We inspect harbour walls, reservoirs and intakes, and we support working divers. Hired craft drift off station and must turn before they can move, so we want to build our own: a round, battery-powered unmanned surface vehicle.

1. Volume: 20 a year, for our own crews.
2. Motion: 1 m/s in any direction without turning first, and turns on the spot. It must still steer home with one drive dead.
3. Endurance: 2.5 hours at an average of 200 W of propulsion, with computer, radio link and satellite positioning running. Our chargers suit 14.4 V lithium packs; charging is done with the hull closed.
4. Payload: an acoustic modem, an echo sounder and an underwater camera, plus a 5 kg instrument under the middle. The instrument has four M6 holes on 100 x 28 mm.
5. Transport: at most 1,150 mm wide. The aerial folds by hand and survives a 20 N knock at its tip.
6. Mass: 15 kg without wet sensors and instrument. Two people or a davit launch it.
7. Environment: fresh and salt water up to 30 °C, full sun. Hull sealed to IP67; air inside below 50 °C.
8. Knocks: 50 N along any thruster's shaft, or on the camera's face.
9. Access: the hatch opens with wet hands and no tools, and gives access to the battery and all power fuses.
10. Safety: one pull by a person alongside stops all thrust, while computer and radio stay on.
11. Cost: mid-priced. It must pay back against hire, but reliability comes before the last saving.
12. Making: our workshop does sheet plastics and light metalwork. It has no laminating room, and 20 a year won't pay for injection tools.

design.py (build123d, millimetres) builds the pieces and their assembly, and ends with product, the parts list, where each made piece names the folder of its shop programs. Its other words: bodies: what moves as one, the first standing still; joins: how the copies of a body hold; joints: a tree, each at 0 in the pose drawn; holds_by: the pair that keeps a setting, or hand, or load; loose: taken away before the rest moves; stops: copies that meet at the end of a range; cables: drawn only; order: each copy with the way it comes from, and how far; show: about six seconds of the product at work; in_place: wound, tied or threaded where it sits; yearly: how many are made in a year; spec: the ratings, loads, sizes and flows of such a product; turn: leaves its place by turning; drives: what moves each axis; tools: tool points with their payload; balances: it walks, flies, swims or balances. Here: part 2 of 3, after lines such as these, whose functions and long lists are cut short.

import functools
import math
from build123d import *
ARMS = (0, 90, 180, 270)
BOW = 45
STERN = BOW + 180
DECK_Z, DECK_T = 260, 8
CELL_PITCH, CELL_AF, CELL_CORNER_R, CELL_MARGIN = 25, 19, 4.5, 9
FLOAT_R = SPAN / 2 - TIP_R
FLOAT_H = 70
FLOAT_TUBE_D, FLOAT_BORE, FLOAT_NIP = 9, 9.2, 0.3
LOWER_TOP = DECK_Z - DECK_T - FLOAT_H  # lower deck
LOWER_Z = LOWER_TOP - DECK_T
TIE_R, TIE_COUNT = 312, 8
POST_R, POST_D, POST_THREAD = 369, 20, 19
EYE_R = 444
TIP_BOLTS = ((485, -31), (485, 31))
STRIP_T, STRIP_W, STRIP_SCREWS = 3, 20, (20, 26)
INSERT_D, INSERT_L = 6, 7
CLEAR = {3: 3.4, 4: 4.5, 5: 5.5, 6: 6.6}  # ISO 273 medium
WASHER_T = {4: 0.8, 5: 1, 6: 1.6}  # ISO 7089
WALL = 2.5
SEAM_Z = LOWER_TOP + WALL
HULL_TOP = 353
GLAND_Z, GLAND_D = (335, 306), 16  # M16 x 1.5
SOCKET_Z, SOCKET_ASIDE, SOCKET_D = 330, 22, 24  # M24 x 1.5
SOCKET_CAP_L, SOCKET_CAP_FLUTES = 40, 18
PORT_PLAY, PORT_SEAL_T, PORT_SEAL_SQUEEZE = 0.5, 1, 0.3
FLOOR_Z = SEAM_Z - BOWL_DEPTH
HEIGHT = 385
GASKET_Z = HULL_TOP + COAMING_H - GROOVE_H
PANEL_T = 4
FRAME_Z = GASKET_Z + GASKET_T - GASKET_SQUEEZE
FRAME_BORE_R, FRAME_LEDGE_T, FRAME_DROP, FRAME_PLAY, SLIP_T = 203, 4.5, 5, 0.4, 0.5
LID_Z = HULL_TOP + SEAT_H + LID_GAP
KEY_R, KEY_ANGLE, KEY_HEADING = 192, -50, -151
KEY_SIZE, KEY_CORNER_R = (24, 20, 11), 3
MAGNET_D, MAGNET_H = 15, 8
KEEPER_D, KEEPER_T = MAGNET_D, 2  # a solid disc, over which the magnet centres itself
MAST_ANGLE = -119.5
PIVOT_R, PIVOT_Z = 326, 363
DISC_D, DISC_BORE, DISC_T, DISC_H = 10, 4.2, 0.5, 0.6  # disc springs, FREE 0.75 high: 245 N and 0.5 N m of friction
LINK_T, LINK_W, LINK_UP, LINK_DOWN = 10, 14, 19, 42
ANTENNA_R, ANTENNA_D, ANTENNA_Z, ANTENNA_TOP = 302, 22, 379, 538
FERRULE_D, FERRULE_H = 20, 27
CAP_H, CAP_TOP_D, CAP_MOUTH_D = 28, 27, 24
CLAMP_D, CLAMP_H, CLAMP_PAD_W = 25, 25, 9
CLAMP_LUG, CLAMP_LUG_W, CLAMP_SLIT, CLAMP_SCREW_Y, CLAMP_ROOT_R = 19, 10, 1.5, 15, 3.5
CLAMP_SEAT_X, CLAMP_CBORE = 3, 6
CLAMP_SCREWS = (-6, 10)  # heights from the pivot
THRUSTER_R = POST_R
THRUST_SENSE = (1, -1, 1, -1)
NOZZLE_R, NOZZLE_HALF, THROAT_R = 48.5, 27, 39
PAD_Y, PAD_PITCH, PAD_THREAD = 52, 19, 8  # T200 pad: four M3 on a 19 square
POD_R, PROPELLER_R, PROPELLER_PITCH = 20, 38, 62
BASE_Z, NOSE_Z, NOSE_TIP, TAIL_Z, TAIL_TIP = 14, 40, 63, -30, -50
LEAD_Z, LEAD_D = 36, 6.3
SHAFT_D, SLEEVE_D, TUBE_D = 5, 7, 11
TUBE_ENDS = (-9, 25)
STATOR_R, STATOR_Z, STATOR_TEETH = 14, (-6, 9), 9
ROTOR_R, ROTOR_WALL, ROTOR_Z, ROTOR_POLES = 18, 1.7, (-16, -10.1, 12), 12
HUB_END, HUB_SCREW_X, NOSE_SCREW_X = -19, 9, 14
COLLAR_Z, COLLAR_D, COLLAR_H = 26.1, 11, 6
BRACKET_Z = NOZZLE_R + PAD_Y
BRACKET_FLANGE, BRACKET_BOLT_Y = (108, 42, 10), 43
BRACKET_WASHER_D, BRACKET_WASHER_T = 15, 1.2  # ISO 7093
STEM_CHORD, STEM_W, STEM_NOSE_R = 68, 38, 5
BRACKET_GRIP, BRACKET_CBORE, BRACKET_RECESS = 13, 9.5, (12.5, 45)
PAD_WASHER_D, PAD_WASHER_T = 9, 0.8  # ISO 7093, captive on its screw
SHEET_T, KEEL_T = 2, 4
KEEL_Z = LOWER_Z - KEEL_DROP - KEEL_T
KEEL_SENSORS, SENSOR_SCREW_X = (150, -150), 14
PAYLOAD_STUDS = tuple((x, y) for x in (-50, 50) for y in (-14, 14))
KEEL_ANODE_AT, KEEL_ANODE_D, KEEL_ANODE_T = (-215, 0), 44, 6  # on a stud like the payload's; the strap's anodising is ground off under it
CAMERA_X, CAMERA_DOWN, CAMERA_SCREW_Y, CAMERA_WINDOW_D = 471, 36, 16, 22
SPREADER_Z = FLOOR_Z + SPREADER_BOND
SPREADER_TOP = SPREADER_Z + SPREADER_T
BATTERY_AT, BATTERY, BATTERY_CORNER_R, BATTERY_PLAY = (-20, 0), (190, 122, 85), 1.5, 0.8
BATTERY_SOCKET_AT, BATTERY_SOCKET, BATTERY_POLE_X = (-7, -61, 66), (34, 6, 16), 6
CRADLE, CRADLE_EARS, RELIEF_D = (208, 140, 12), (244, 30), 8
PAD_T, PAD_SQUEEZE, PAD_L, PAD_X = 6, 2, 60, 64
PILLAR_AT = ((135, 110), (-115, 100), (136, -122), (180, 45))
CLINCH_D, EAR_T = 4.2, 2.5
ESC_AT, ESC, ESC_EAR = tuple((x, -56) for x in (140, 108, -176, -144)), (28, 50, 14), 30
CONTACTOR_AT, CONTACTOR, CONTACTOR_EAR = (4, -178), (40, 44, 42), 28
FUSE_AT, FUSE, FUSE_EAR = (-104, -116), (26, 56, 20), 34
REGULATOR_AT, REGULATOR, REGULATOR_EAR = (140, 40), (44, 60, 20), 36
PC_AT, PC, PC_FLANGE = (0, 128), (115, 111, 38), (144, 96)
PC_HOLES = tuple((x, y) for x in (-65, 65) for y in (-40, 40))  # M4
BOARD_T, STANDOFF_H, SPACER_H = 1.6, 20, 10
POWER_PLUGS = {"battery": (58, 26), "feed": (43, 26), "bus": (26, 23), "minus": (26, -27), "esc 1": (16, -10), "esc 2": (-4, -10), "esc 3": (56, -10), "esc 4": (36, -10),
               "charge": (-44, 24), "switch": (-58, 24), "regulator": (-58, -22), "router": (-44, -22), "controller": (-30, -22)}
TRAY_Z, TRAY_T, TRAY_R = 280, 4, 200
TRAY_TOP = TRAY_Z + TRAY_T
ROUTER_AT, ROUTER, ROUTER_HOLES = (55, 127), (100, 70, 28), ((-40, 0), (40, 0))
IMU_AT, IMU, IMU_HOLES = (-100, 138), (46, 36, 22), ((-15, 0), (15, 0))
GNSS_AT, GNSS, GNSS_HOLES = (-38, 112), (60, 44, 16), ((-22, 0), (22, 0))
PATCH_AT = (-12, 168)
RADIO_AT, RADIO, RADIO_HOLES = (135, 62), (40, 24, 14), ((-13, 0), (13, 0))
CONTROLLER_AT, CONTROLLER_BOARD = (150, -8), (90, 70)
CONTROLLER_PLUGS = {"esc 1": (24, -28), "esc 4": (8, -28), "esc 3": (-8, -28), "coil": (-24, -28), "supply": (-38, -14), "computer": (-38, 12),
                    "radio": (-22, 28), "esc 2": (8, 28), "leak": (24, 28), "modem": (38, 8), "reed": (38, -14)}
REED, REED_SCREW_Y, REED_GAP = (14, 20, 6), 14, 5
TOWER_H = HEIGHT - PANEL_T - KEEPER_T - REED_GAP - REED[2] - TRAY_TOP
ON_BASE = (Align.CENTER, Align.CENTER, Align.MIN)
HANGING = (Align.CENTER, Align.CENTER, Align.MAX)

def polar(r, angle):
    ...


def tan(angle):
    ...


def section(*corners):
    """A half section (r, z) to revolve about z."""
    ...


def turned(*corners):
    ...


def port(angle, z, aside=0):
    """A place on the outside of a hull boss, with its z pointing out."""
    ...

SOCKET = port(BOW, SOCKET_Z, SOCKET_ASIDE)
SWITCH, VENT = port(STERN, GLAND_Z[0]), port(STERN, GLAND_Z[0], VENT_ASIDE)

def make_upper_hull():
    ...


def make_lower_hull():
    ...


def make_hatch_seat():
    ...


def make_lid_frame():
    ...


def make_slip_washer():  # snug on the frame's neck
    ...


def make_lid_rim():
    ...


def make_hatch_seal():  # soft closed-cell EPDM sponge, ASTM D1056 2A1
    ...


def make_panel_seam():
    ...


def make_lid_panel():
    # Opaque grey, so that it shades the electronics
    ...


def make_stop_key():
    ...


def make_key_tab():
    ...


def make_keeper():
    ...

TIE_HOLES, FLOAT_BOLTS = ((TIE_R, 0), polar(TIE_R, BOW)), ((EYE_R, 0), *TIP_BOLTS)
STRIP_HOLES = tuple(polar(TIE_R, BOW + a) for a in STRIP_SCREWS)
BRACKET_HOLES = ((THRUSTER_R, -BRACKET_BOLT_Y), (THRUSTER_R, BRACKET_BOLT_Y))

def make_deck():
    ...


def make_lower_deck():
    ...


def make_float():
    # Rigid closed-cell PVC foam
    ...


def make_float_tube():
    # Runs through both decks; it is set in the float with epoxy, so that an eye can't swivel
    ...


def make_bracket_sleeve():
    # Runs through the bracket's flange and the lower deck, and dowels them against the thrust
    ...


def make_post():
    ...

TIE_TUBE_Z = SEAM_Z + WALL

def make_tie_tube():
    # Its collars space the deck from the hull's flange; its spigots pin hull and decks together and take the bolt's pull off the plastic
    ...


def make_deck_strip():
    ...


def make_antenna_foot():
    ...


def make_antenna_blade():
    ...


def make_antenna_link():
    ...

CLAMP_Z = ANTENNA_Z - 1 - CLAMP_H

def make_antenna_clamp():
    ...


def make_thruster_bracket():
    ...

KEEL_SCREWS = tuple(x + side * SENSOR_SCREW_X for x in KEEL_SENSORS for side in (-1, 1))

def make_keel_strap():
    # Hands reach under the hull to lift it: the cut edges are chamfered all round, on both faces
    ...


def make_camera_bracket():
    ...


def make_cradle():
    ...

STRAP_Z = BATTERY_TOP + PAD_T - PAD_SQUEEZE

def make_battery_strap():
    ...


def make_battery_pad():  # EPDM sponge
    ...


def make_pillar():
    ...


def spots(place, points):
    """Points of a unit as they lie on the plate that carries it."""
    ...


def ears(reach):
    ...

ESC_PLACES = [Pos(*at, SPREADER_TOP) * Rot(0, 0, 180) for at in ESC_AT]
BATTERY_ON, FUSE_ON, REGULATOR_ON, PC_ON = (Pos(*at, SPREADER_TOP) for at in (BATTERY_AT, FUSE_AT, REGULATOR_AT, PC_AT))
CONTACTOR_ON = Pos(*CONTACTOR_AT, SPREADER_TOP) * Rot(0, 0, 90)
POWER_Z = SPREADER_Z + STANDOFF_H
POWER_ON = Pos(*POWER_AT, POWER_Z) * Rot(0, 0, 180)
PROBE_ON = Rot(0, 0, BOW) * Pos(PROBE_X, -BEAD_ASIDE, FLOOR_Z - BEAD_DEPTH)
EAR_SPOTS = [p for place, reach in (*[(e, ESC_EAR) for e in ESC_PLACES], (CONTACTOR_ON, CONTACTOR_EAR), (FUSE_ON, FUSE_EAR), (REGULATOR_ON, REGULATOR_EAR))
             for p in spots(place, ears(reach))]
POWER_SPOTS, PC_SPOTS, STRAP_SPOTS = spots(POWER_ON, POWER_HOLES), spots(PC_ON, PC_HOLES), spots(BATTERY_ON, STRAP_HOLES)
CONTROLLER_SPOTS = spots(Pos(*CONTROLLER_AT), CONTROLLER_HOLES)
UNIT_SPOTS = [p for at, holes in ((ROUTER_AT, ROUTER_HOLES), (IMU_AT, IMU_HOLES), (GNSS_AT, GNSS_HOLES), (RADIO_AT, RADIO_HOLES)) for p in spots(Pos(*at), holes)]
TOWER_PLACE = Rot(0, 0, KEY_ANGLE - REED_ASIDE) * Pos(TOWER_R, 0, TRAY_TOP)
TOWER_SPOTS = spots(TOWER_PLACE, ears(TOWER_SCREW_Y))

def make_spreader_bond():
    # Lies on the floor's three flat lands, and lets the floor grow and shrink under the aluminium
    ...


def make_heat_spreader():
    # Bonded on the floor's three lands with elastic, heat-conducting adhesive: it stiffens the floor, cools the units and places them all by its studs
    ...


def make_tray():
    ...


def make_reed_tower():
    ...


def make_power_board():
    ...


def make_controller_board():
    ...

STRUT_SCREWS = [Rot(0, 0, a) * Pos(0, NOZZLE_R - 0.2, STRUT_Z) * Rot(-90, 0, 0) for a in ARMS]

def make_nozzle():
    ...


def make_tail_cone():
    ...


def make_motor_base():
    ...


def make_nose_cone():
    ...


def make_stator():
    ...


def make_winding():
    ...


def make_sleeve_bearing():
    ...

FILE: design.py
def make_rotor_base():
    with BuildPart() as base:
        revolve(section((SHAFT_D / 2 - 0.03, ROTOR_Z[0]), (ROTOR_R, ROTOR_Z[0]), (ROTOR_R, ROTOR_Z[0] + 2), (ROTOR_R - ROTOR_WALL, ROTOR_Z[0] + 2),
                        (ROTOR_R - ROTOR_WALL, ROTOR_Z[1]), (SHAFT_D / 2 - 0.03, ROTOR_Z[1])), Axis.Z)
        with GridLocations(2 * HUB_SCREW_X, 0, 2, 1):
            Hole(3 / 2)
    return base.part


def make_magnet_ring():
    with BuildPart() as ring:
        revolve(section((ROTOR_R - ROTOR_WALL, ROTOR_Z[0] + 2), (ROTOR_R, ROTOR_Z[0] + 2), (ROTOR_R, ROTOR_Z[2]), (ROTOR_R - ROTOR_WALL, ROTOR_Z[2])), Axis.Z)
        with Locations((0, 0, STATOR_Z[0])), PolarLocations(STATOR_R + 0.5, ROTOR_POLES):
            Box(2, 5.5, STATOR_Z[1] - STATOR_Z[0], align=(Align.MIN, Align.CENTER, Align.MIN))
    return ring.part


def make_rotor_shaft():
    with BuildPart() as shaft:
        with Locations((0, 0, ROTOR_Z[0])):
            Cylinder(SHAFT_D / 2 - 0.02, COLLAR_Z + COLLAR_H + 2 - ROTOR_Z[0], align=ON_BASE)
        chamfer(shaft.edges().filter_by(GeomType.CIRCLE), 0.4)
        with Locations((SHAFT_D / 2 - 0.5, 0, COLLAR_Z + COLLAR_H / 2)):
            Box(1, SHAFT_D, 4, align=(Align.MIN, Align.CENTER, Align.CENTER), mode=Mode.SUBTRACT)
    return shaft.part


def make_shaft_collar():
    with BuildPart() as collar:
        Cylinder(COLLAR_D / 2, COLLAR_H, align=ON_BASE)
        Hole(SHAFT_D / 2)
        with Locations((COLLAR_D / 2, 0, COLLAR_H / 2)):
            Cylinder(3 / 2, COLLAR_D, rotation=(0, 90, 0), mode=Mode.SUBTRACT)
    return collar.part


@functools.cache
def make_right_propeller():
    with BuildPart() as blade:
        for r, chord, thick in ((POD_R - 5, 24, 3.6), (POD_R + 3, 26, 2.8), (POD_R + 11, 27, 2), (PROPELLER_R + 1, 24, 1.2)):
            with BuildSketch(Plane((r, 0, -4), x_dir=(0, 2 * math.pi * r, PROPELLER_PITCH), z_dir=(1, 0, 0))):
                with BuildLine():
                    for side in (1, -1):
                        face = ThreePointArc((side * chord / 2, side * 0.2), (0, side * thick / 2), (-side * chord / 2, side * 0.2))
                        Line(face @ 1, -(face @ 0))
                make_face()
        loft()
        Cylinder(PROPELLER_R, NOSE_TIP, rotation=(0, 0, 180), mode=Mode.INTERSECT)
    with BuildPart() as propeller:
        revolve(section((0, HUB_END), (POD_R, HUB_END, 2), (POD_R, BASE_Z - 1), (0, BASE_Z - 1)), Axis.Z)
        with PolarLocations(0, 3, 60):
            add(blade.part)
        with Locations((0, 0, ROTOR_Z[0])):
            Cylinder(ROTOR_R + 0.05, NOSE_TIP, align=ON_BASE, mode=Mode.SUBTRACT)
        with GridLocations(2 * HUB_SCREW_X, 0, 2, 1):
            Hole(CLEAR[3] / 2)
    return propeller.part


def make_left_propeller():
    right = make_right_propeller()
    with BuildPart() as propeller:
        mirror(right, Plane.XZ)
    return propeller.part


# ---------------------------------------------------------------- bought fittings

def make_lifting_eye():
    with BuildPart() as eye:
        revolve(section((0, -100), (2.4, -100), (3, -99.4), (3, 0), (7, 0), (7, 2.5), (5.5, 4.5), (0, 4.5)), Axis.Z)  # shank
        with Locations((0, 0, 14.3)):
            Torus(11.2, 2.5, rotation=(90, 0, 0))
    return eye.part


GLAND_L, GLAND_THREAD = 28, 9


def gland(cable):
    with BuildPart() as body:
        revolve(section((0, -GLAND_THREAD), (GLAND_D / 2, -GLAND_THREAD), (GLAND_D / 2, PORT_SEAL_T), (10, PORT_SEAL_T), (10, 2), (7.8, 2), (7.8, 10),
                        (9.3, 10), (9.3, GLAND_L, 4.5), (0, GLAND_L)), Axis.Z)
        for z, height in ((2, 4), (10, 11)):
            with BuildSketch(Plane.XY.offset(z)):
                RegularPolygon(19 / 2, 6, major_radius=False)
            extrude(amount=height)
        Hole(cable / 2)
    return body.part


SENSOR_LEAD_D, COAX_D = 8.5, 3.8


def make_thruster_gland():
    return gland(LEAD_D)


def make_sensor_gland():
    return gland(SENSOR_LEAD_D)


def make_antenna_gland():
    return gland(COAX_D)


def make_charging_socket():
    with BuildPart() as socket:
        revolve(section((0, -20), (9, -20), (9, -11), (SOCKET_D / 2, -11), (SOCKET_D / 2, PORT_SEAL_T), (15.5, PORT_SEAL_T), (15.5, 3),
                        (12.5, 3), (12.5, 24), (10, 24), (10, 10), (8, 10), (8, 22), (0, 22)), Axis.Z)
        with Locations((0, 0, 22)):
            with GridLocations(9, 0, 2, 1):
                Hole(1.2, 12)  # shrouded female contacts
            with Locations((0, 8)):
                Box(3, 3, 12, align=HANGING, mode=Mode.SUBTRACT)  # keyway
    return socket.part


def make_socket_cap():
    end = SOCKET_CAP_L
    with BuildPart() as cap:
        revolve(section((12.5, 3), (16, 3), (16, 6, 0.8), (14.5, 6), (14.5, end - 6), (15.5, end - 5), (15.5, end, 1), (8, end), (7, end - 1.5),
                        (3, end - 1.5), (3, end + 3, 1), (0, end + 3), (0, end - 4), (12.5, end - 4)), Axis.Z)
        with Locations((0, 0, end)), PolarLocations(16.2, SOCKET_CAP_FLUTES, 180 / SOCKET_CAP_FLUTES):
            Hole(1.3, 7)
    return cap.part


def make_main_switch():
    return turned((0, -30), (7, -30), (7, -12), (GLAND_D / 2, -12), (GLAND_D / 2, PORT_SEAL_T), (10, PORT_SEAL_T), (10, 2.5), (8, 4), (6, 4), (6, 6, 1), (0, 6))


def make_vent():
    with BuildPart() as vent:
        revolve(section((4, -GLAND_THREAD), (GLAND_D / 2, -GLAND_THREAD), (GLAND_D / 2, PORT_SEAL_T), (10, PORT_SEAL_T), (10, 8, 2), (0, 8), (0, 2), (4, 2)), Axis.Z)
        with Locations((0, 0, 4)), PolarLocations(9, 6):
            Box(6, 4, 1.5, mode=Mode.SUBTRACT)
    return vent.part


def make_antenna():
    top, r = ANTENNA_TOP - ANTENNA_Z - 5, ANTENNA_D / 2
    return turned((r - 2, 0), (r, 0), (r, top, 1), (0, top), (0, top - 2), (r - 2, top - 2))


def make_antenna_ferrule():
    r = FERRULE_D / 2  # ends in an N socket, 5/8-24 UNEF
    return turned((0, -FERRULE_H - 9), (8, -FERRULE_H - 9), (8, -FERRULE_H), (r, -FERRULE_H), (r, -1), (ANTENNA_D / 2, -1), (ANTENNA_D / 2, 0), (ANTENNA_D / 2 - 2, 0),
                  (ANTENNA_D / 2 - 2, 8), (1.5, 8), (1.5, 130), (0, 130))


def make_antenna_cap():
    return turned((ANTENNA_D / 2, -CAP_H), (CAP_MOUTH_D / 2, -CAP_H), (CAP_MOUTH_D / 2, -CAP_H * 0.7), (CAP_TOP_D / 2, 0, 5), (0, 0), (0, -5), (ANTENNA_D / 2, -5))


PLUG_L, PLUG_BODY_L, PLUG_FLUTES = 40, 18, 24


def make_antenna_plug():
    with BuildPart() as plug:
        revolve(section((8, 0), (9.2, 0), (9.2, -2), (9.8, -2), (9.8, -12), (9.2, -12), (9.2, -14, 0.8), (6, -14), (6, -PLUG_BODY_L),
                        (0, -PLUG_BODY_L), (0, -8), (8, -8)), Axis.Z)
        with PolarLocations(10, PLUG_FLUTES, 180 / PLUG_FLUTES):
            Hole(0.6)  # the coupling nut's knurl
    return plug.part


def make_plug_boot():
    ribs = [corner for z in (-22, -26, -30) for corner in ((3.8, z), (3.2, z), (3.2, z - 1.5), (3.8, z - 1.5))]
    return turned((0, -PLUG_BODY_L), (3.8, -PLUG_BODY_L), *ribs, (3.2, -PLUG_L), (0, -PLUG_L))


def wet_sensor(d, height, nose):
    with BuildPart() as sensor:
        revolve(section((0, 0), (d / 2, 0, 1), (d / 2, -height, nose), (0, -height)), Axis.Z)
        with GridLocations(2 * SENSOR_SCREW_X, 0, 2, 1):
            Hole(4 / 2, 9)
        with Locations(Plane.XZ), Locations((0, -18)):
            Cylinder(7, d / 2 + 12, align=ON_BASE)
    return sensor.part


MODEM, SOUNDER = (44, 100), (50, 42)


def make_acoustic_modem():
    return wet_sensor(*MODEM, nose=16)


def make_echo_sounder():
    return wet_sensor(*SOUNDER, nose=3)


def make_keel_anode():
    bore, rim = CLEAR[6] / 2, KEEL_ANODE_D / 2
    return turned((bore, -KEEL_ANODE_T), (rim, -KEEL_ANODE_T, 1.5), (rim, 0), (bore, 0))


CAMERA = (40, 32, 42)


def make_camera():
    with BuildPart() as camera:
        with BuildSketch():
            RectangleRounded(*CAMERA[:2], 10)
        extrude(amount=-CAMERA[2])
        revolve(section((0, -CAMERA[2] - 8), (7, -CAMERA[2] - 8), (7, 0), (CAMERA_WINDOW_D / 2 - 0.3, 0), (CAMERA_WINDOW_D / 2 - 0.3, 5, 2.5), (0, 5)), Axis.Z)
        with GridLocations(2 * CAMERA_SCREW_Y, 0, 2, 1):
            Hole(3 / 2, 8)
    return camera.part


# ---------------------------------------------------------------- bought electrics

UP, DOWN, EAST, WEST, NORTH, SOUTH = (0, 0, 1), (0, 0, -1), (1, 0, 0), (-1, 0, 0), (0, 1, 0), (0, -1, 0)
SOCKET_H = 6

# Each unit's keyed sockets and terminals: place on the case, the way they face, width and height
ESC_PORTS = {"supply": ((0, 15, ESC[2]), UP, 16, 8), "signal": ((-6, 1, ESC[2]), UP, 8, 5), "motor": ((0, -15, ESC[2]), UP, 20, 9)}
CONTACTOR_PORTS = {"in": ((-12, 12, CONTACTOR[2]), UP, 11, 11), "out": ((-12, -12, CONTACTOR[2]), UP, 11, 11), "coil": ((14, 0, CONTACTOR[2]), UP, 5, 8)}
FUSE_PORTS = {"in": ((0, 17, FUSE[2]), UP, 11, 11), "out": ((0, -17, FUSE[2]), UP, 11, 11)}
REGULATOR_PORTS = {"in": ((0, -20, REGULATOR[2]), UP, 11, 6), "out": ((0, 20, REGULATOR[2]), UP, 11, 6)}
PC_PORTS = {"supply": ((46, -10, PC[2]), UP, 9, 9), "gnss": ((-20, -35, PC[2]), UP, 14, 7), "imu": ((-42, -35, PC[2]), UP, 14, 7),
            "network": ((20, -18, PC[2]), UP, 16, 14), "controller": ((44, -35, PC[2]), UP, 14, 7),
            "camera": ((0, 35, PC[2]), UP, 22, 12), "sounder": ((-40, 35, PC[2]), UP, 22, 12)}
ROUTER_PORTS = {"antenna": ((36, -ROUTER[1] / 2, 21), SOUTH, 7, 7), "network": ((-35, -ROUTER[1] / 2, 16), SOUTH, 16, 14), "supply": ((15, -ROUTER[1] / 2, 14), SOUTH, 9, 9)}
IMU_PORTS = {"usb": ((10, -IMU[1] / 2, 15), SOUTH, 10, 6)}
GNSS_PORTS = {"usb": ((18, -GNSS[1] / 2, 9), SOUTH, 10, 6), "antenna": ((-20, GNSS[1] / 2, 9), NORTH, 7, 7)}
RADIO_PORTS = {"bus": ((0, 0, RADIO[2]), UP, 9, 4)}
REED_PORTS = {"lead": ((-REED[0] / 2, 0, REED[2] / 2), WEST, 4, 4)}
PROBE, PROBE_PORTS = (16, 24, 6), {"lead": ((0, 0, 6), UP, 7, 5)}


def unit(size, ports, holes=(), ear=0):
    """A cased unit on z = 0, with M3 threads in its floor or two screw ears."""
    with BuildPart() as case:
        with BuildSketch():
            RectangleRounded(*size[:2], min(size[:2]) / 10)
        extrude(amount=size[2])
        fillet(case.edges().group_by(Axis.Z)[-1], 0.8)
        for at, way, width, height in ports.values():
            with Locations(Plane(at, x_dir=NORTH if way[0] else EAST, z_dir=way)):
                Box(width, height, SOCKET_H, align=ON_BASE)
        if ear:
            with BuildSketch():
                SlotCenterToCenter(2 * ear, 10, rotation=90)
                with Locations(*ears(ear)):
                    Circle(CLEAR[3] / 2, mode=Mode.SUBTRACT)
            extrude(amount=EAR_T)
        if holes:
            with Locations(*holes):
                Hole(3 / 2, 6)
    return case.part


def make_speed_controller():
    return unit(ESC, ESC_PORTS, ear=ESC_EAR)


def make_contactor():
    return unit(CONTACTOR, CONTACTOR_PORTS, ear=CONTACTOR_EAR)


def make_main_fuse():
    return unit(FUSE, FUSE_PORTS, ear=FUSE_EAR)


def make_regulator():
    return unit(REGULATOR, REGULATOR_PORTS, ear=REGULATOR_EAR)


def make_computer():
    case = unit(PC, PC_PORTS)
    with BuildPart() as computer:
        add(case)
        with BuildSketch():
            RectangleRounded(*PC_FLANGE, 4)
            with Locations(*PC_HOLES):
                Circle(CLEAR[4] / 2, mode=Mode.SUBTRACT)
        extrude(amount=EAR_T)
    return computer.part


def make_router():
    return unit(ROUTER, ROUTER_PORTS, ROUTER_HOLES)


def make_inertial_unit():
    return unit(IMU, IMU_PORTS, IMU_HOLES)


def make_satellite_receiver():
    return unit(GNSS, GNSS_PORTS, GNSS_HOLES)


def make_radio_receiver():
    return unit(RADIO, RADIO_PORTS, RADIO_HOLES)


def make_reed_switch():
    return unit(REED, REED_PORTS, ear=REED_SCREW_Y)


def make_leak_probe():
    return unit(PROBE, PROBE_PORTS)


PATCH_R, PATCH_H = 30, 20


def make_satellite_antenna():
    return turned((0, -12), (3, -12), (3, 0), (PATCH_R, 0), (PATCH_R, 7), (PATCH_R - 4, PATCH_H, 8), (0, PATCH_H))


def make_battery():
    with BuildPart() as battery:
        with BuildSketch():
            RectangleRounded(*BATTERY[:2], BATTERY_CORNER_R)
        extrude(amount=BATTERY[2])
        with Locations(BATTERY_SOCKET_AT):
            Box(*BATTERY_SOCKET, align=(Align.CENTER, Align.MAX, Align.CENTER))
    return battery.part


# ---------------------------------------------------------------- standard parts

def screw(d, length, head, key, neck=0):
    """A socket screw: head gives the corners (r, z) from the shank round to the top."""
    top = head[-1][1]
    with BuildPart() as part:
        revolve(section((0, -length), (0.4 * d, -length), (d / 2, 0.1 * d - length), (d / 2, -neck), *head, (0, top)), Axis.Z)
        with BuildSketch(Plane.XY.offset(top)):
            RegularPolygon(key / 2, 6, major_radius=False)
        extrude(amount=-0.55 * (top + neck), mode=Mode.SUBTRACT)
    return part.part


def make_cap_screw(d, length):
    r, key = {3: (2.75, 2.5), 4: (3.5, 3), 5: (4.25, 4), 6: (5, 5)}[d]
    return screw(d, length, ((r, 0), (r, 0.9 * d), (0.9 * r, d)), key)


def make_button_screw(d, length):
    r, key = {3: (2.85, 2), 4: (3.8, 2.5), 5: (4.75, 3), 6: (5.25, 4)}[d]
    return screw(d, length, ((r, 0), (r, 0.08 * d), (0.85 * r, 0.36 * d, 0.8 * d), (0.46 * r, 0.55 * d)), key)


def make_countersunk_screw(d, length):
    return screw(d, length, ((1.12 * d, 0),), 2, neck=0.62 * d)


def make_pad_screw():
    plain = make_cap_screw(3, 20)
    with BuildPart() as part:
        Cylinder(PAD_WASHER_D / 2, PAD_WASHER_T, align=ON_BASE)
        with Locations((0, 0, PAD_WASHER_T)):
            add(plain)
    return part.part


def make_set_screw():
    return screw(3, 3, ((1.3, 0),), 1.5, neck=0.3)


def make_tapping_screw():
    with BuildPart() as part:
        revolve(section((0, -13), (0.3, -13), (1.45, -10.7), (1.45, 0), (2.75, 0), (2.75, 1.4), (1.8, 2.4), (0, 2.4)), Axis.Z)
        with Locations((0, 0, 2.4)), PolarLocations(0, 2, angular_range=180):
            Box(3, 0.7, 2.6, mode=Mode.SUBTRACT)
    return part.part


def make_nut(d, flats, height, insert=0):
    r, corner = flats / 2 - 0.01, flats / math.sqrt(3) + 0.1
    with BuildPart() as nut:
        revolve(section((0, 0), (r, 0), (corner, 0.6), (corner, height - 0.6), (r, height), (0, height)), Axis.Z)
        with BuildSketch():
            RegularPolygon(flats / 2, 6, major_radius=False)
        extrude(amount=height, mode=Mode.INTERSECT)
        if insert:
            with Locations((0, 0, height)):
                Cone(0.47 * flats, 0.4 * flats, insert, align=ON_BASE)
        Hole(d / 2)
    return nut.part


def make_washer(bore, d, t):
    return turned((bore / 2, 0), (d / 2, 0), (d / 2, t), (bore / 2, t))


def make_sealing_ring(bore, d):
    low, high = -PORT_SEAL_SQUEEZE / 2, PORT_SEAL_T + PORT_SEAL_SQUEEZE / 2
    return turned((bore / 2, low), (d / 2, low), (d / 2, high), (bore / 2, high))


def make_stud(d, length):
    return turned((0, 0), (d / 2, 0), (d / 2, length - 0.12 * d), (0.38 * d, length), (0, length))


def make_disc_spring():
    bore, rim = DISC_BORE / 2, DISC_D / 2
    return turned((bore, 0), (bore + 1, 0), (rim, DISC_H - DISC_T), (rim, DISC_H), (rim - 1, DISC_H), (bore, DISC_T))


def make_insert():
    return turned((2.5, -INSERT_L), (INSERT_D / 2, -INSERT_L), (INSERT_D / 2, 0), (2.5, 0))


def make_key_magnet():
    return turned((0, 0), (MAGNET_D / 2, 0, 0.2), (MAGNET_D / 2, MAGNET_H, 0.2), (0, MAGNET_H))


# ---------------------------------------------------------------- places

FLIP = Rot(180, 0, 0)
QUARTERS = [Rot(0, 0, a) for a in ARMS]
THRUSTERS = [q * Plane((THRUSTER_R, 0, NOZZLE_R), x_dir=(-s, 0, 0), z_dir=(0, s, 0)).location for q, s in zip(QUARTERS, THRUST_SENSE)]
MAST = Rot(0, 0, MAST_ANGLE)
PIVOT = MAST * Pos(PIVOT_R, LINK_T / 2 + STRIP_T, PIVOT_Z) * Rot(-90, 0, 0)
PIVOT_BACK = PIVOT * Pos(0, 0, -LINK_T - 2 * STRIP_T) * FLIP
PIVOT_NUT = PIVOT_BACK * Pos(0, 0, 2 * DISC_H)
KEEL = Rot(0, 0, BOW) * Pos(0, 0, KEEL_Z)
CAMERA_MOUNT = QUARTERS[1] * Pos(CAMERA_X, 0, LOWER_Z)
CAMERA_FACE = CAMERA_MOUNT * Pos(0, 0, -CAMERA_DOWN) * Plane.YZ.location
KEY = Pos(*polar(KEY_R, KEY_ANGLE), HEIGHT) * Rot(0, 0, KEY_HEADING)
CONTROLLER_Z = TRAY_TOP + SPACER_H
PLUG_Z = ANTENNA_Z - FERRULE_H - 1
ARM_TIES = [polar(TIE_R, a) for a in ARMS]
KEEL_TIES, BEAM_TIES = [polar(TIE_R, a) for a in (BOW, STERN)], [polar(TIE_R, a + 90) for a in (BOW, STERN)]


def inside(place):
    return place * Pos(0, 0, -WALL) * FLIP


def around(*points):
    return [p for q in QUARTERS for p in spots(q, points)]


def above(points, z):
    return [Pos(*p, z) for p in points]


def below(points, z):
    return [Pos(*p, z) * FLIP for p in points]


TIES, TIPS, POSTS, EYES = ARM_TIES + KEEL_TIES + BEAM_TIES, around(*TIP_BOLTS), around((POST_R, 0)), around((EYE_R, 0))
CAMERA_TIPS, PLAIN_TIPS = TIPS[2:4], TIPS[:2] + TIPS[4:]
MOUNTS, MOUNT_Z = around(*BRACKET_HOLES), LOWER_Z - BRACKET_FLANGE[2]

# Each fastener's places, by the job that it does. Machine screws without a locknut have a polyamide locking patch (DIN 267-28)
# Tie bolts, keel bolts, eyes and bracket bolts take 3 N m: that closes the nip and seats their washers on the steel tubes.
# Post screws take 1 N m and pad screws 0.35 N m: 11 MPa on the plastic under their washers.
FASTENERS = {
    "Tie bolt": {"frame": above(ARM_TIES + TIPS, DECK_Z + WASHER_T[6]) + above(BEAM_TIES, DECK_Z + STRIP_T)},
    "Keel bolt": {"frame": above(KEEL_TIES, DECK_Z + STRIP_T)},
    "Washer M6": {"deck": above(ARM_TIES + TIPS, DECK_Z), "under": below(ARM_TIES + BEAM_TIES, LOWER_Z), "post": below(POSTS, LOWER_Z),
                  "anode": [KEEL * place for place in below([KEEL_ANODE_AT], -KEEL_ANODE_T)]},
    "Wide washer": {"post": above(POSTS, DECK_Z), "tip": below(EYES + PLAIN_TIPS, LOWER_Z)},
    "Locknut M6": {"frame": below(ARM_TIES + BEAM_TIES + PLAIN_TIPS + EYES, LOWER_Z - WASHER_T[6]) + below(KEEL_TIES, LOWER_Z - KEEL_T) + below(CAMERA_TIPS, LOWER_Z - SHEET_T),
                   "anode": [KEEL * place for place in below([KEEL_ANODE_AT], -KEEL_ANODE_T - WASHER_T[6])]},
    "Post screw": {"under": below(POSTS, LOWER_Z - WASHER_T[6]), "top": above(POSTS, DECK_Z + WASHER_T[6])},
    "Mast screw": {"tray": below([PATCH_AT], TRAY_Z)},
    "Insert M5": {"strip": above(around(*STRIP_HOLES), DECK_Z)},
    "Strip screw": {"strip": above(around(*STRIP_HOLES), DECK_Z + STRIP_T)},
    "Bracket bolt": {"bracket": above(MOUNTS, LOWER_TOP + BRACKET_WASHER_T)},
    "Bracket washer": {"deck": above(MOUNTS, LOWER_TOP), "bracket": below(MOUNTS, MOUNT_Z)},
    "Screw M5": {"tray": above(PILLAR_AT, TRAY_TOP + WASHER_T[5])},
    "Washer M5": {"tray": above(PILLAR_AT, TRAY_TOP)},
    "Locknut M5": {"bracket": below(MOUNTS, MOUNT_Z - BRACKET_WASHER_T), "strap": above(STRAP_SPOTS, SPREADER_TOP + CRADLE[2] + SHEET_T)},
    "Pad screw": {"pad": above(around(*[(THRUSTER_R + i * PAD_PITCH / 2, k * PAD_PITCH / 2) for i in (-1, 1) for k in (-1, 1)]), BRACKET_Z + BRACKET_GRIP)},
    "Washer M4": {"pivot": [PIVOT]},
    "Disc spring": {"pivot": [PIVOT_BACK, PIVOT_NUT * FLIP]},
    "Locknut M4": {"pivot": [PIVOT_NUT], "computer": above(PC_SPOTS, SPREADER_TOP + EAR_T)},
    "Locknut M3": {"ears": above(EAR_SPOTS, SPREADER_TOP + EAR_T)},
    "Stud M3": {"floor": above(EAR_SPOTS, SPREADER_Z)},
    "Stud M4": {"floor": above(PC_SPOTS, SPREADER_Z)},
    "Pillar stud": {"floor": above(PILLAR_AT, SPREADER_Z)},
    "Strap stud": {"floor": above(STRAP_SPOTS, SPREADER_Z)},
    "Standoff": {"floor": above(POWER_SPOTS, SPREADER_Z)},
    "Payload stud": {"keel": [KEEL * place for place in below((*PAYLOAD_STUDS, KEEL_ANODE_AT), KEEL_T)]},
    "Sensor screw": {"keel": [KEEL * Pos(x, 0, KEEL_T) for x in KEEL_SCREWS]},
    "Screw M3": {"tray": below(UNIT_SPOTS + CONTROLLER_SPOTS, TRAY_Z),
                 "camera": [CAMERA_FACE * Pos(s * CAMERA_SCREW_Y, 0, SHEET_T) for s in (-1, 1)],
                 "pinch": [MAST * Pos(ANTENNA_R + CLAMP_SEAT_X, CLAMP_SCREW_Y, CLAMP_Z + CLAMP_H / 2) * Rot(0, 90, 0)]},
    "Board screw": {"power": above(POWER_SPOTS, POWER_Z + BOARD_T), "controller": above(CONTROLLER_SPOTS, CONTROLLER_Z + BOARD_T)},
    "Tapping screw": {"foot": below(TOWER_SPOTS, TRAY_Z), "reed": above(spots(TOWER_PLACE, ears(REED_SCREW_Y)), TRAY_TOP + TOWER_H + EAR_T)},
    "Link screw": {"clamp": [MAST * Pos(PIVOT_R + LINK_W / 2, 0, PIVOT_Z + z) * Rot(0, 90, 0) for z in CLAMP_SCREWS]},
}
FITTINGS = {"Thruster gland": [port(a, GLAND_Z[0]) for a in ARMS], "Sensor gland": [port(a, GLAND_Z[1]) for a in ARMS[:3]], "Antenna gland": [port(ARMS[3], GLAND_Z[1])],
            "Main switch": [SWITCH], "Vent": [VENT]}

if __name__ == "__main__":
    def at(places, piece):
        return [place * piece for place in places]

    def fixed(name, piece):
        return at([place for job in FASTENERS[name].values() for place in job], piece)

    def in_thrusters(piece, *places):
        return at([t * p for t in THRUSTERS for p in places or [Pos()]], piece)

    assembly = Compound(children=[
        Pos(0, 0, LOWER_Z) * make_lower_deck(),  # Lower deck-1
        Pos(0, 0, DECK_Z - DECK_T) * make_deck(),  # Deck-1
        Pos(0, 0, SEAM_Z) * make_lower_hull(),  # Lower hull-1
        Pos(0, 0, SEAM_Z) * make_upper_hull(),  # Upper hull-1
        *at([q * Pos(FLOAT_R, 0, LOWER_TOP) for q in QUARTERS], make_float()),  # Float
        *at(above(around(*FLOAT_BOLTS), LOWER_Z + FLOAT_NIP / 2), make_float_tube()),  # Float tube
        *at(above(POSTS, LOWER_TOP) + [Pos(*PATCH_AT, TRAY_TOP)], make_post()),  # Post
        *at(above(TIES, TIE_TUBE_Z), make_tie_tube()),  # Tie tube
        *at([q * Pos(EYE_R, 0, DECK_Z) for q in QUARTERS], make_lifting_eye()),  # Lifting eye
        *at([Rot(0, 0, BOW + a) * Pos(0, 0, DECK_Z) for a in (-90, 0, 90)], make_deck_strip()),  # Deck strip
        Pos(0, 0, HULL_TOP) * make_hatch_seat(),  # Hatch seat-1
        Pos(0, 0, LID_Z) * make_lid_rim(),  # Lid rim-1
        Pos(0, 0, FRAME_Z) * make_lid_frame(),  # Lid frame-1
        Pos(0, 0, FRAME_Z + FRAME_LEDGE_T) * make_slip_washer(),  # Slip washer-1
        Pos(0, 0, HEIGHT - PANEL_T) * make_lid_panel(),  # Lid panel-1
        Pos(0, 0, HEIGHT - PANEL_T) * make_panel_seam(),  # Panel seam-1
        Pos(0, 0, GASKET_Z) * make_hatch_seal(),  # Hatch seal-1
        KEY * Pos(0, 0, -PANEL_T - KEEPER_T) * make_keeper(),  # Keeper-1
        KEY * make_stop_key(),  # Stop key-1
        KEY * make_key_magnet(),  # Key magnet-1
        KEY * Pos(0, 0, KEY_SIZE[2]) * make_key_tab(),  # Key tab-1
        Rot(0, 0, STERN) * Pos(0, 0, DECK_Z) * make_antenna_foot(),  # Antenna foot-1
        *at([MAST * Pos(TIE_R, y, DECK_Z + STRIP_T) * Rot(90, 0, 0) for y in (LINK_T / 2 + STRIP_T, -LINK_T / 2)], make_antenna_blade()),  # Antenna blade
        MAST * Pos(PIVOT_R, LINK_T / 2, PIVOT_Z) * Rot(90, 0, 0) * make_antenna_link(),  # Antenna link-1
        MAST * Pos(ANTENNA_R, 0, CLAMP_Z) * make_antenna_clamp(),  # Antenna clamp-1
        MAST * Pos(ANTENNA_R, 0, ANTENNA_Z) * make_antenna(),  # Antenna-1
        MAST * Pos(ANTENNA_R, 0, ANTENNA_Z) * make_antenna_ferrule(),  # Antenna ferrule-1
        MAST * Pos(ANTENNA_R, 0, ANTENNA_TOP) * make_antenna_cap(),  # Antenna cap-1
        MAST * Pos(ANTENNA_R, 0, PLUG_Z) * make_antenna_plug(),  # Antenna plug-1
        MAST * Pos(ANTENNA_R, 0, PLUG_Z) * make_plug_boot(),  # Plug boot-1
        PIVOT * Pos(0, 0, WASHER_T[4]) * make_button_screw(4, 25),  # Pivot screw-1
        *at(FITTINGS["Thruster gland"], make_thruster_gland()),  # Thruster gland
        *at(FITTINGS["Sensor gland"], make_sensor_gland()),  # Sensor gland
        *at(FITTINGS["Antenna gland"], make_antenna_gland()),  # Antenna gland
        *at(FITTINGS["Main switch"], make_main_switch()),  # Main switch
        *at(FITTINGS["Vent"], make_vent()),  # Vent
        *at([p for places in FITTINGS.values() for p in places], make_sealing_ring(GLAND_D, 20)),  # Gland seal
        *at([inside(p) for places in FITTINGS.values() for p in places], make_nut(GLAND_D, 20, 5)),  # Gland nut
        SOCKET * make_charging_socket(),  # Charging socket-1
        SOCKET * make_socket_cap(),  # Socket cap-1
        SOCKET * make_sealing_ring(SOCKET_D, 31),  # Socket seal-1
        inside(SOCKET) * make_nut(SOCKET_D, 30, 6),  # Socket nut-1
        *at([q * Pos(THRUSTER_R, 0, LOWER_Z) for q in QUARTERS], make_thruster_bracket()),  # Thruster bracket
        *at(above(MOUNTS, MOUNT_Z), make_bracket_sleeve()),  # Bracket sleeve
        *in_thrusters(make_nozzle()),  # Nozzle
        *in_thrusters(make_tail_cone()),  # Tail cone
        *in_thrusters(make_motor_base()),  # Motor base
        *in_thrusters(make_nose_cone(), Rot(0, 0, 90)),  # Nose cone
        *in_thrusters(make_stator()),  # Stator
        *in_thrusters(make_winding()),  # Winding
        *in_thrusters(make_sleeve_bearing(), Pos(0, 0, TUBE_ENDS[0]) * FLIP, Pos(0, 0, TUBE_ENDS[1])),  # Sleeve bearing
        *in_thrusters(make_countersunk_screw(3, 10), *STRUT_SCREWS),  # Strut screw
        *in_thrusters(make_cap_screw(3, 10), *above([(-NOSE_SCREW_X, 0), (NOSE_SCREW_X, 0)], NOSE_Z + 4)),  # Nose screw
        *in_thrusters(make_rotor_shaft()),  # Rotor shaft
        *in_thrusters(make_rotor_base()),  # Rotor base
        *in_thrusters(make_magnet_ring()),  # Magnet ring
        *in_thrusters(make_shaft_collar(), Pos(0, 0, COLLAR_Z)),  # Shaft collar
        *in_thrusters(make_set_screw(), Pos(SHAFT_D, 0, COLLAR_Z + COLLAR_H / 2) * Rot(0, 90, 0)),  # Collar screw
        *in_thrusters(make_button_screw(3, 8), *below([(-HUB_SCREW_X, 0), (HUB_SCREW_X, 0)], HUB_END)),  # Hub screw
        *at(THRUSTERS[0::2], make_right_propeller()),  # Right propeller
        *at(THRUSTERS[1::2], make_left_propeller()),  # Left propeller
        KEEL * make_keel_strap(),  # Keel strap-1
        KEEL * Pos(*KEEL_ANODE_AT) * make_keel_anode(),  # Keel anode-1
        KEEL * Pos(KEEL_SENSORS[0], 0) * make_acoustic_modem(),  # Acoustic modem-1
        KEEL * Pos(KEEL_SENSORS[1], 0) * Rot(0, 0, 180) * make_echo_sounder(),  # Echo sounder-1
        CAMERA_MOUNT * make_camera_bracket(),  # Camera bracket-1
        CAMERA_FACE * make_camera(),  # Camera-1
        BATTERY_ON * make_cradle(),  # Cradle-1
        BATTERY_ON * make_battery(),  # Battery-1
        *at(above(spots(BATTERY_ON, ((-PAD_X, 0), (PAD_X, 0))), STRAP_Z - PAD_T), make_battery_pad()),  # Battery pad
        Pos(*BATTERY_AT, STRAP_Z) * make_battery_strap(),  # Battery strap-1
        PROBE_ON * make_leak_probe(),  # Leak probe-1
        Pos(0, 0, FLOOR_Z) * make_spreader_bond(),  # Spreader bond-1
        Pos(0, 0, SPREADER_Z) * make_heat_spreader(),  # Heat spreader-1
        POWER_ON * make_power_board(),  # Power board-1
        *at(ESC_PLACES, make_speed_controller()),  # Speed controller
        CONTACTOR_ON * make_contactor(),  # Contactor-1
        FUSE_ON * make_main_fuse(),  # Main fuse-1
        REGULATOR_ON * make_regulator(),  # Regulator-1
        PC_ON * make_computer(),  # Computer-1
        *at(above(PILLAR_AT, SPREADER_TOP), make_pillar()),  # Pillar
        Pos(0, 0, TRAY_Z) * make_tray(),  # Tray-1
        *at(above(CONTROLLER_SPOTS, TRAY_TOP), make_nut(3, 5.5, SPACER_H)),  # Spacer
        Pos(*CONTROLLER_AT, CONTROLLER_Z) * make_controller_board(),  # Controller board-1
        Pos(*ROUTER_AT, TRAY_TOP) * make_router(),  # Router-1
        Pos(*IMU_AT, TRAY_TOP) * make_inertial_unit(),  # Inertial unit-1
        Pos(*GNSS_AT, TRAY_TOP) * make_satellite_receiver(),  # Satellite receiver-1
        Pos(*PATCH_AT, TRAY_TOP + FLOAT_H) * make_satellite_antenna(),  # Satellite antenna-1
        Pos(*RADIO_AT, TRAY_TOP) * make_radio_receiver(),  # Radio receiver-1
        TOWER_PLACE * make_reed_tower(),  # Reed tower-1
        TOWER_PLACE * Pos(0, 0, TOWER_H) * make_reed_switch(),  # Reed switch-1
        *fixed("Tie bolt", make_cap_screw(6, 100)),  # Tie bolt
        *fixed("Keel bolt", make_cap_screw(6, 110)),  # Keel bolt
        *fixed("Washer M6", make_washer(6.4, 12, WASHER_T[6])),  # Washer M6
        *fixed("Wide washer", make_washer(6.4, 24, WASHER_T[6])),  # Wide washer
        *fixed("Locknut M6", make_nut(6, 10, 5.2, 1.8)),  # Locknut M6
        *fixed("Post screw", make_button_screw(6, 25)),  # Post screw
        *fixed("Mast screw", make_button_screw(6, 20)),  # Mast screw
        *fixed("Insert M5", make_insert()),  # Insert M5
        *fixed("Strip screw", make_button_screw(5, 10)),  # Strip screw
        *fixed("Bracket bolt", make_cap_screw(5, 30)),  # Bracket bolt
        *fixed("Bracket washer", make_washer(5.3, BRACKET_WASHER_D, BRACKET_WASHER_T)),  # Bracket washer
        *fixed("Screw M5", make_cap_screw(5, 16)),  # Screw M5
        *fixed("Washer M5", make_washer(5.3, 10, WASHER_T[5])),  # Washer M5
        *fixed("Locknut M5", make_nut(5, 8, 4.7, 1.5)),  # Locknut M5
        *fixed("Pad screw", make_pad_screw()),  # Pad screw
        *fixed("Washer M4", make_washer(4.3, 9, WASHER_T[4])),  # Washer M4
        *fixed("Disc spring", make_disc_spring()),  # Disc spring
        *fixed("Locknut M4", make_nut(4, 7, 3.2, 1.8)),  # Locknut M4
        *fixed("Locknut M3", make_nut(3, 5.5, 2.4, 1.6)),  # Locknut M3
        *fixed("Stud M3", make_stud(3, 10)),  # Stud M3
        *fixed("Stud M4", make_stud(4, 12)),  # Stud M4
        *fixed("Pillar stud", make_stud(5, 12)),  # Pillar stud
        *fixed("Strap stud", make_stud(5, 25)),  # Strap stud
        *fixed("Standoff", make_washer(3, CLINCH_D, STANDOFF_H)),  # Standoff
        *fixed("Payload stud", make_stud(6, 20)),  # Payload stud
        *fixed("Sensor screw", make_countersunk_screw(4, 12)),  # Sensor screw
        *fixed("Screw M3", make_cap_screw(3, 8)),  # Screw M3
        *fixed("Board screw", make_cap_screw(3, 6)),  # Board screw
        *fixed("Tapping screw", make_tapping_screw()),  # Tapping screw
        *fixed("Link screw", make_countersunk_screw(3, 20)),  # Link screw
    ])


# ---------------------------------------------------------------- cables

BLACK, RED, GREY = "black rubber", "#b02020 plastic", "grey plastic"


def lead(d, finish, *corners, ends_on="hull"):
    """A cable along straight runs, with a round bend at each corner."""
    points = [Vector(c) for c in corners]
    ways = [(b - a).normalized() for a, b in zip(points, points[1:])]
    through, radius = [(points[0], ways[0])], 3.4 * d
    for corner, before, after in zip(points[1:], ways, ways[1:]):
        half = before.get_angle(after) / 2
        if half < 2:
            through.append((corner, after))
            continue
        apex = corner + (after - before).normalized() * radius * (math.hypot(1, tan(half)) - 1)
        through += [(corner - before * radius * tan(half), before), (apex, (before + after).normalized()), (corner + after * radius * tan(half), after)]
    return {"d": d, "finish": finish, "through": [["hull", list(p), list(way)] for p, way in through] + [[ends_on, list(points[-1]), list(ways[-1])]]}


def pair(d, apart, *corners, plus=1, near=None):
    """A plus and a minus wire side by side. The red one lies on the side plus; near is their spread at the first plug, if it differs."""
    lift, spread = [0, *[d / 2] * (len(corners) - 2), 0], [near or apart] * 2 + [apart] * (len(corners) - 2)
    return [lead(d, finish, *[Vector(c) + Vector(*s, z) * side for c, s, z in zip(corners, spread, lift)]) for side, finish in ((plus, RED), (-plus, BLACK))]


def seen(place, *points):
    return [(place * Pos(*p)).position for p in points]


def out(place, socket, run):
    """From a unit's socket straight out."""
    return seen(place, *[Vector(socket[0]) + Vector(socket[1]) * (SOCKET_H + k) for k in (0, run)])


def rise(start, z):
    return [start, Vector(start.X, start.Y, z)]


def level(z, *points):
    return [(*p, z) for p in points]


def up(place, socket, z):
    return rise(out(place, socket, 1)[0], z)


def power(name, z):
    return rise(*seen(POWER_ON, (*POWER_PLUGS[name], BOARD_T)), z)


def control(name, z):
    return rise(Vector(*CONTROLLER_AT, CONTROLLER_Z + BOARD_T) + Vector(CONTROLLER_PLUGS[name]), z)


def through_gland(k, row, within, beyond):
    return seen(port(ARMS[k], GLAND_Z[row]), (0, 0, -within), (0, 0, GLAND_L + beyond))


CELL_Y = -CELL_PITCH * math.sqrt(3) / 2
ROOT_CELL_X, NEXT_CELL_X = TIE_R - 2, POST_R - 1.5 * CELL_PITCH
MOTOR_RUN = 222  # height of the motor leads in the hull
MOTOR_WAYS = ((), ((108, 160),), (), ((-135, -185),))


def thruster_lead(k):
    x, y = NEXT_CELL_X if k == 3 else ROOT_CELL_X, THRUST_SENSE[k] * LEAD_Z
    round_the_stem = [(THRUSTER_R - STEM_W, y, 125)] if y > 0 else []
    return lead(LEAD_D, BLACK, *up(ESC_PLACES[k], ESC_PORTS["motor"], MOTOR_RUN), *level(MOTOR_RUN, *MOTOR_WAYS[k]),
                *seen(QUARTERS[k], (222, -50, MOTOR_RUN), (222, -50, 290)), *through_gland(k, 0, 47, 30),
                *seen(QUARTERS[k], (x, CELL_Y, DECK_Z + 8), (x, CELL_Y, 140), *round_the_stem, (THRUSTER_R, y, 92), (THRUSTER_R, y, NOZZLE_R + POD_R - 4)))


def sensor_lead(k, within, dry, wet):
    return lead(SENSOR_LEAD_D, BLACK, *dry, *through_gland(k, 1, within, 35), *seen(QUARTERS[k], (NEXT_CELL_X, CELL_Y, DECK_Z + 2)), *wet)


def over_edge(place, socket, z):
    """From a unit on the tray out over its open edge, and down to that height."""
    start = out(place, socket, 1)[0]
    return [start, (start.X, EDGE_Y, start.Z), (start.X, EDGE_Y, z)]


def signal_lead(k, over, edge, z, *way):
    return lead(2.6, GREY, *control(f"esc {k + 1}", over), (*edge, over), *level(z, edge, *way), *up(ESC_PLACES[k], ESC_PORTS["signal"], z)[::-1])


ROUTER_ON, IMU_ON, GNSS_ON, RADIO_ON = above((ROUTER_AT, IMU_AT, GNSS_AT, RADIO_AT), TRAY_TOP)
PLUS, MINUS = seen(BATTERY_ON * Pos(*BATTERY_SOCKET_AT), *[(x, -BATTERY_SOCKET[1]) for x in (-BATTERY_POLE_X, BATTERY_POLE_X)])
MODEM_PLUG = control("modem", CONTROLLER_Z + BOARD_T + 4.5)[1]
PATCH_PLUG = Vector(*PATCH_AT, TRAY_TOP + FLOAT_H + 4) - Vector(PATCH_R, 0)
OVER, UNDER, EDGE_Y = 320, 258, 68  # the runs above and below the tray, and past its edge

# Supply rails
#   BAT   lithium-ion pack 14.4 V 50 Ah (12 to 16.8 V, 720 Wh), keyed plug, 100 A main fuse, 16 mm2 leads to the power board.
#         It lasts 50 minutes at full thrust, 3 hours at 200 W of thrust and 16 hours at rest; its own protection cuts every rail at 10.8 V.
#   CHG   16.8 V, 5 A from the bow socket through 10 A and a blocking diode, so that the socket's contacts are dead
#   THR   68 A at most: BAT out to the contactor and back to the power board, 25 A fuse, XT60 socket (minus at its chamfered end) and twisted
#         2.5 mm2 pair to each speed controller. Unlimited, a thruster would draw 24 A at 16 V, so each speed controller is set to limit its supply
#         current to 17 A, in starts and reversals too. Within that, the controller board ramps each pulse over 0.3 s and trims it, by the current
#         signal and the pack's voltage, to 200 W a drive: 12 A at 16.8 V, 17 A at 12 V. It opens the contactor if a drive stays over 19 A for 0.5 s.
#         With AUX that is 72 A at most: 68% of each blade fuse, 72% of main fuse, contactor and pack protection, and 90% of the board's 80 A.
#   AUX   4 A: BAT through 7.5 A and the main switch, to regulator, router and controller board
#   PC    19 V, 2 A from the regulator; its USB ports give 5 V to inertial unit, satellite receiver, sounder and camera
#   5V    0.1 A on the controller board, for the microcontroller, the radio receiver and the leak probe
# Motors: thruster n is driven by speed controller n (30 A, limited to 17) over three cores through the upper gland of its arm; pulse and current signal
#   come from the controller board. There are no brakes or encoders: the controllers read back EMF.
# Stop: the contactor's coil lies in series with the reed switch under the stop key and the controller board's transistor,
#   which opens when commands cease. The board reads the reed switch too: after a pull or a restart it holds the transistor open
#   until the operator resets it by radio. A wet probe, or a pack under 13.2 V, leaves the thrust on: it raises an alarm and sends the vehicle home.
# Sensors: the modem and the leak probe go to the controller board, the others to the computer; the router feeds the mast antenna.
#   A twin USB-to-serial lead joins the controller board, and the modem's lines on it, to the computer.
#   The compass lies across the hull from the thruster currents and from the stop key's magnet.
# Board plugs (JST), alike only where their pins are: supply leads VH 2-way, main switch VH 3-way, contactor coil XH 2-way,
#   speed controllers XH 3-way, computer XH 5-way, reed switch PH 2-way, radio receiver PH 3-way, leak probe JWPF 2-way.
# Glands: each lead is threaded with a bare end, and then takes a screw-terminal plug; the coaxial one takes its solderless N plug.
# Heat: computer, regulator and speed controllers lie on the spreader with heat paste. It passes 5 W/K through the floor to the water,
#   and the other walls 2 W/K: 50 W warm the inside by 7 K, and 100 W with full sun by 14 K.
# Plugs, ring lugs and the inner cable ties belong to the cables and have no shape of their own
CABLES = [
    *[thruster_lead(k) for k in range(len(ARMS))],
    sensor_lead(0, 20, [MODEM_PLUG, MODEM_PLUG + Vector(25, 0)],
                [(NEXT_CELL_X, CELL_Y, 112), *seen(KEEL, (KEEL_SENSORS[0], -100, -18), (KEEL_SENSORS[0], -MODEM[0] / 2 - 12, -18))]),
    sensor_lead(1, 45, [*up(PC_ON, PC_PORTS["camera"], 240), (0, 225, 240)],
                seen(QUARTERS[1], (NEXT_CELL_X, CELL_Y, 215), (395, -64, 238), (462, -65, 205),
                     *level(LOWER_Z - CAMERA_DOWN, (462, -65), (392, -60), (392, 0), (CAMERA_X - CAMERA[2] - 8, 0)))),
    sensor_lead(2, 45, [*up(PC_ON, PC_PORTS["sounder"], 240), *level(240, (-155, 150), (-225, 0))],
                [(-NEXT_CELL_X, -CELL_Y, 112), *seen(KEEL, (KEEL_SENSORS[1], 100, -18), (KEEL_SENSORS[1], SOUNDER[0] / 2 + 12, -18))]),
    lead(COAX_D, BLACK, *over_edge(ROUTER_ON, ROUTER_PORTS["antenna"], 268), *level(268, (162, EDGE_Y), (162, -135), (60, -195)), (0, -205, GLAND_Z[1]),
         *through_gland(3, 1, 30, 16), (-50, -338, 292), (-112, -275, 268), *rise(Vector(*polar(ANTENNA_R, MAST_ANGLE), PLUG_Z - PLUG_L), 267)[::-1], ends_on="antenna"),
    lead(1.6, "dark grey plastic", *seen(SOCKET, (0, -15.5, 2), (0, -24, 2), (4, -56, 18), *level(SOCKET_CAP_L + 2, (4, -56), (0, -20), (0, -3)))),
    lead(7.5, RED, PLUS, PLUS + Vector(0, -26), *up(FUSE_ON, FUSE_PORTS["in"], PLUS.Z)[::-1]),
    lead(7.5, RED, *up(FUSE_ON, FUSE_PORTS["out"], 229), *power("battery", 229)[::-1]),
    lead(7.5, RED, *power("feed", 229), *up(CONTACTOR_ON, CONTACTOR_PORTS["in"], 229)[::-1]),
    lead(7.5, RED, *up(CONTACTOR_ON, CONTACTOR_PORTS["out"], 229), *power("bus", 229)[::-1]),
    lead(7.5, BLACK, MINUS, *power("minus", MINUS.Z)[::-1]),
    *[wire for k, (z, y) in enumerate(((210, -110), (200, -110), (198, -116), (208, -116)))
      for wire in pair(3.4, (0, 1.7), *power(f"esc {k + 1}", z), (ESC_AT[k][0], y, z), *up(ESC_PLACES[k], ESC_PORTS["supply"], z)[::-1], plus=-1)],
    *pair(2.4, (-2, 0), *power("charge", 240), *level(240, (155, -140), (155, 110)), *rise(seen(SOCKET, (0, 0, -45))[0], 240)[::-1], *seen(SOCKET, (0, 0, -20)), plus=-1),
    *pair(2.4, (-2, 0), *power("switch", 215), (63, -180, 215), (30, -180, 250), *rise(seen(SWITCH, (0, 0, -48))[0], 250)[::-1], *seen(SWITCH, (0, 0, -30)), near=(-4, 0)),
    *pair(2.4, (-2, 0), *power("regulator", 232), *level(232, (126, -92), (126, -10)), *up(REGULATOR_ON, REGULATOR_PORTS["in"], 232)[::-1], plus=-1),
    *pair(2, (-2, 0), *up(REGULATOR_ON, REGULATOR_PORTS["out"], 210), *up(PC_ON, PC_PORTS["supply"], 210)[::-1]),
    *pair(2, (-2, 0), *power("router", 246), *level(246, (124, -92), (124, 60)), *over_edge(ROUTER_ON, ROUTER_PORTS["supply"], 246)[::-1], plus=-1),
    *pair(2, (-2, 0), *power("controller", UNDER), *level(UNDER, (82, -66), (86, -30)), (86, -30, 314), *control("supply", 314)[::-1], near=(2, 0)),  # pin 1 to pin 1
    *pair(1.6, (1.25, 0), *control("coil", 314), (94, -120, 314), *level(228, (94, -120), (80, -164)), *up(CONTACTOR_ON, CONTACTOR_PORTS["coil"], 228)[::-1]),
    *pair(1.4, (0, 1), *control("reed", TRAY_TOP + TOWER_H + REED[2] / 2), *out(TOWER_PLACE * Pos(0, 0, TOWER_H), REED_PORTS["lead"], 20)[::-1]),
    *pair(1.4, (1, 0), *control("leak", OVER), (205, 20, OVER), *level(175, (205, 20), (175, -130), (40, -215), (-45, -212)), *up(PROBE_ON, PROBE_PORTS["lead"], 175)[::-1]),
    signal_lead(0, OVER + 10, (98, -92), UNDER),
    signal_lead(1, OVER + 5, (94, -46), UNDER + 6),
    signal_lead(2, OVER, (86, -75), 192, (-112, -75), (-130, -50)),
    signal_lead(3, OVER + 5, (88, -84), 186, (-112, -79)),
    lead(2.6, GREY, *control("radio", OVER), *up(RADIO_ON, RADIO_PORTS["bus"], OVER)[::-1]),
    lead(3.5, GREY, *control("computer", 314), (92, 45, 314), *level(UNDER, (92, 45), (44, 45)), *up(PC_ON, PC_PORTS["controller"], UNDER)[::-1]),
    lead(5, "blue plastic", *over_edge(ROUTER_ON, ROUTER_PORTS["network"], UNDER), *up(PC_ON, PC_PORTS["network"], UNDER)[::-1]),
    lead(3.5, GREY, *over_edge(IMU_ON, IMU_PORTS["usb"], UNDER), *up(PC_ON, PC_PORTS["imu"], UNDER)[::-1]),

    lead(3.5, GREY, *over_edge(GNSS_ON, GNSS_PORTS["usb"], UNDER), *up(PC_ON, PC_PORTS["gnss"], UNDER)[::-1]),
    lead(2.8, BLACK, *out(GNSS_ON, GNSS_PORTS["antenna"], 28), PATCH_PLUG - Vector(16, 0), PATCH_PLUG),
    lead(1.2, BLACK, *seen(QUARTERS[1], *[(394, y, z) for y, z in ((-59, 261), (-72, 226), (-43, 226), (-43, 262), (-62, 262), (-72, 274))])),  # the tie that holds the camera's lead to its arm
]


# ---------------------------------------------------------------- product

def copies(name, count, first=1):
    return [f"{name}-{k}" for k in range(first, first + count)]


def axis_of(place):
    return list(place.z_axis.direction)


def put(names, way=UP, travel=60):
    return {"put": [names] if isinstance(names, str) else names, "from": list(way), "travel": travel}


def job_copies(name, job):
    jobs = FASTENERS[name]
    return copies(name, len(jobs[job]), 1 + sum(len(jobs[j]) for j in list(jobs)[:list(jobs).index(job)]))


def fasten(name, job, travel=40):
    """The step that puts in a fastener's copies for one job, along their axis."""
    return put(job_copies(name, job), axis_of(FASTENERS[name][job][0]), travel)


def from_beside(n, name, job, lift):
    """The steps that bring a fastener for each of thruster n's two bolts in from the arm's sides."""
    return [{"put": [copy], "path": [[0, 0, lift], [*polar(120, ARMS[n - 1] + side), 0]]} for copy, side in zip(job_copies(name, job)[2 * n - 2:], (-90, 90))]


def by_hatch(name, place):
    """The step that brings a panel nut down through the hatch and out onto its fitting."""
    return {"put": [name], "path": [list(place.z_axis.direction * -30), [0, 0, -25], list(place.z_axis.direction * -70), [0, 0, 120]]}


def group(name, first, *steps):
    return {"group": name, "steps": [{"put": [first] if isinstance(first, str) else first}, *steps]}


def panel_steps(names, seal, nut, place):
    """A fitting gets its sealing ring and goes in from outside; its nut comes from within."""
    label = names[0].lower().replace("-", " ")
    return [group(label, names, put(seal, axis_of(place * FLIP), 35)), put("@" + label, axis_of(place), 35), by_hatch(nut, place)]


def made(name, material, finish, **more):
    return {name: {"folder": name.lower().replace(" ", "_"), "material": material, "finish": finish, **more}}


def bought(name, what, material, finish, grams, *threads):
    return {name: {"bought": what, "material": material, "finish": finish, "grams": grams, **({"threads": list(threads)} if threads else {})}}
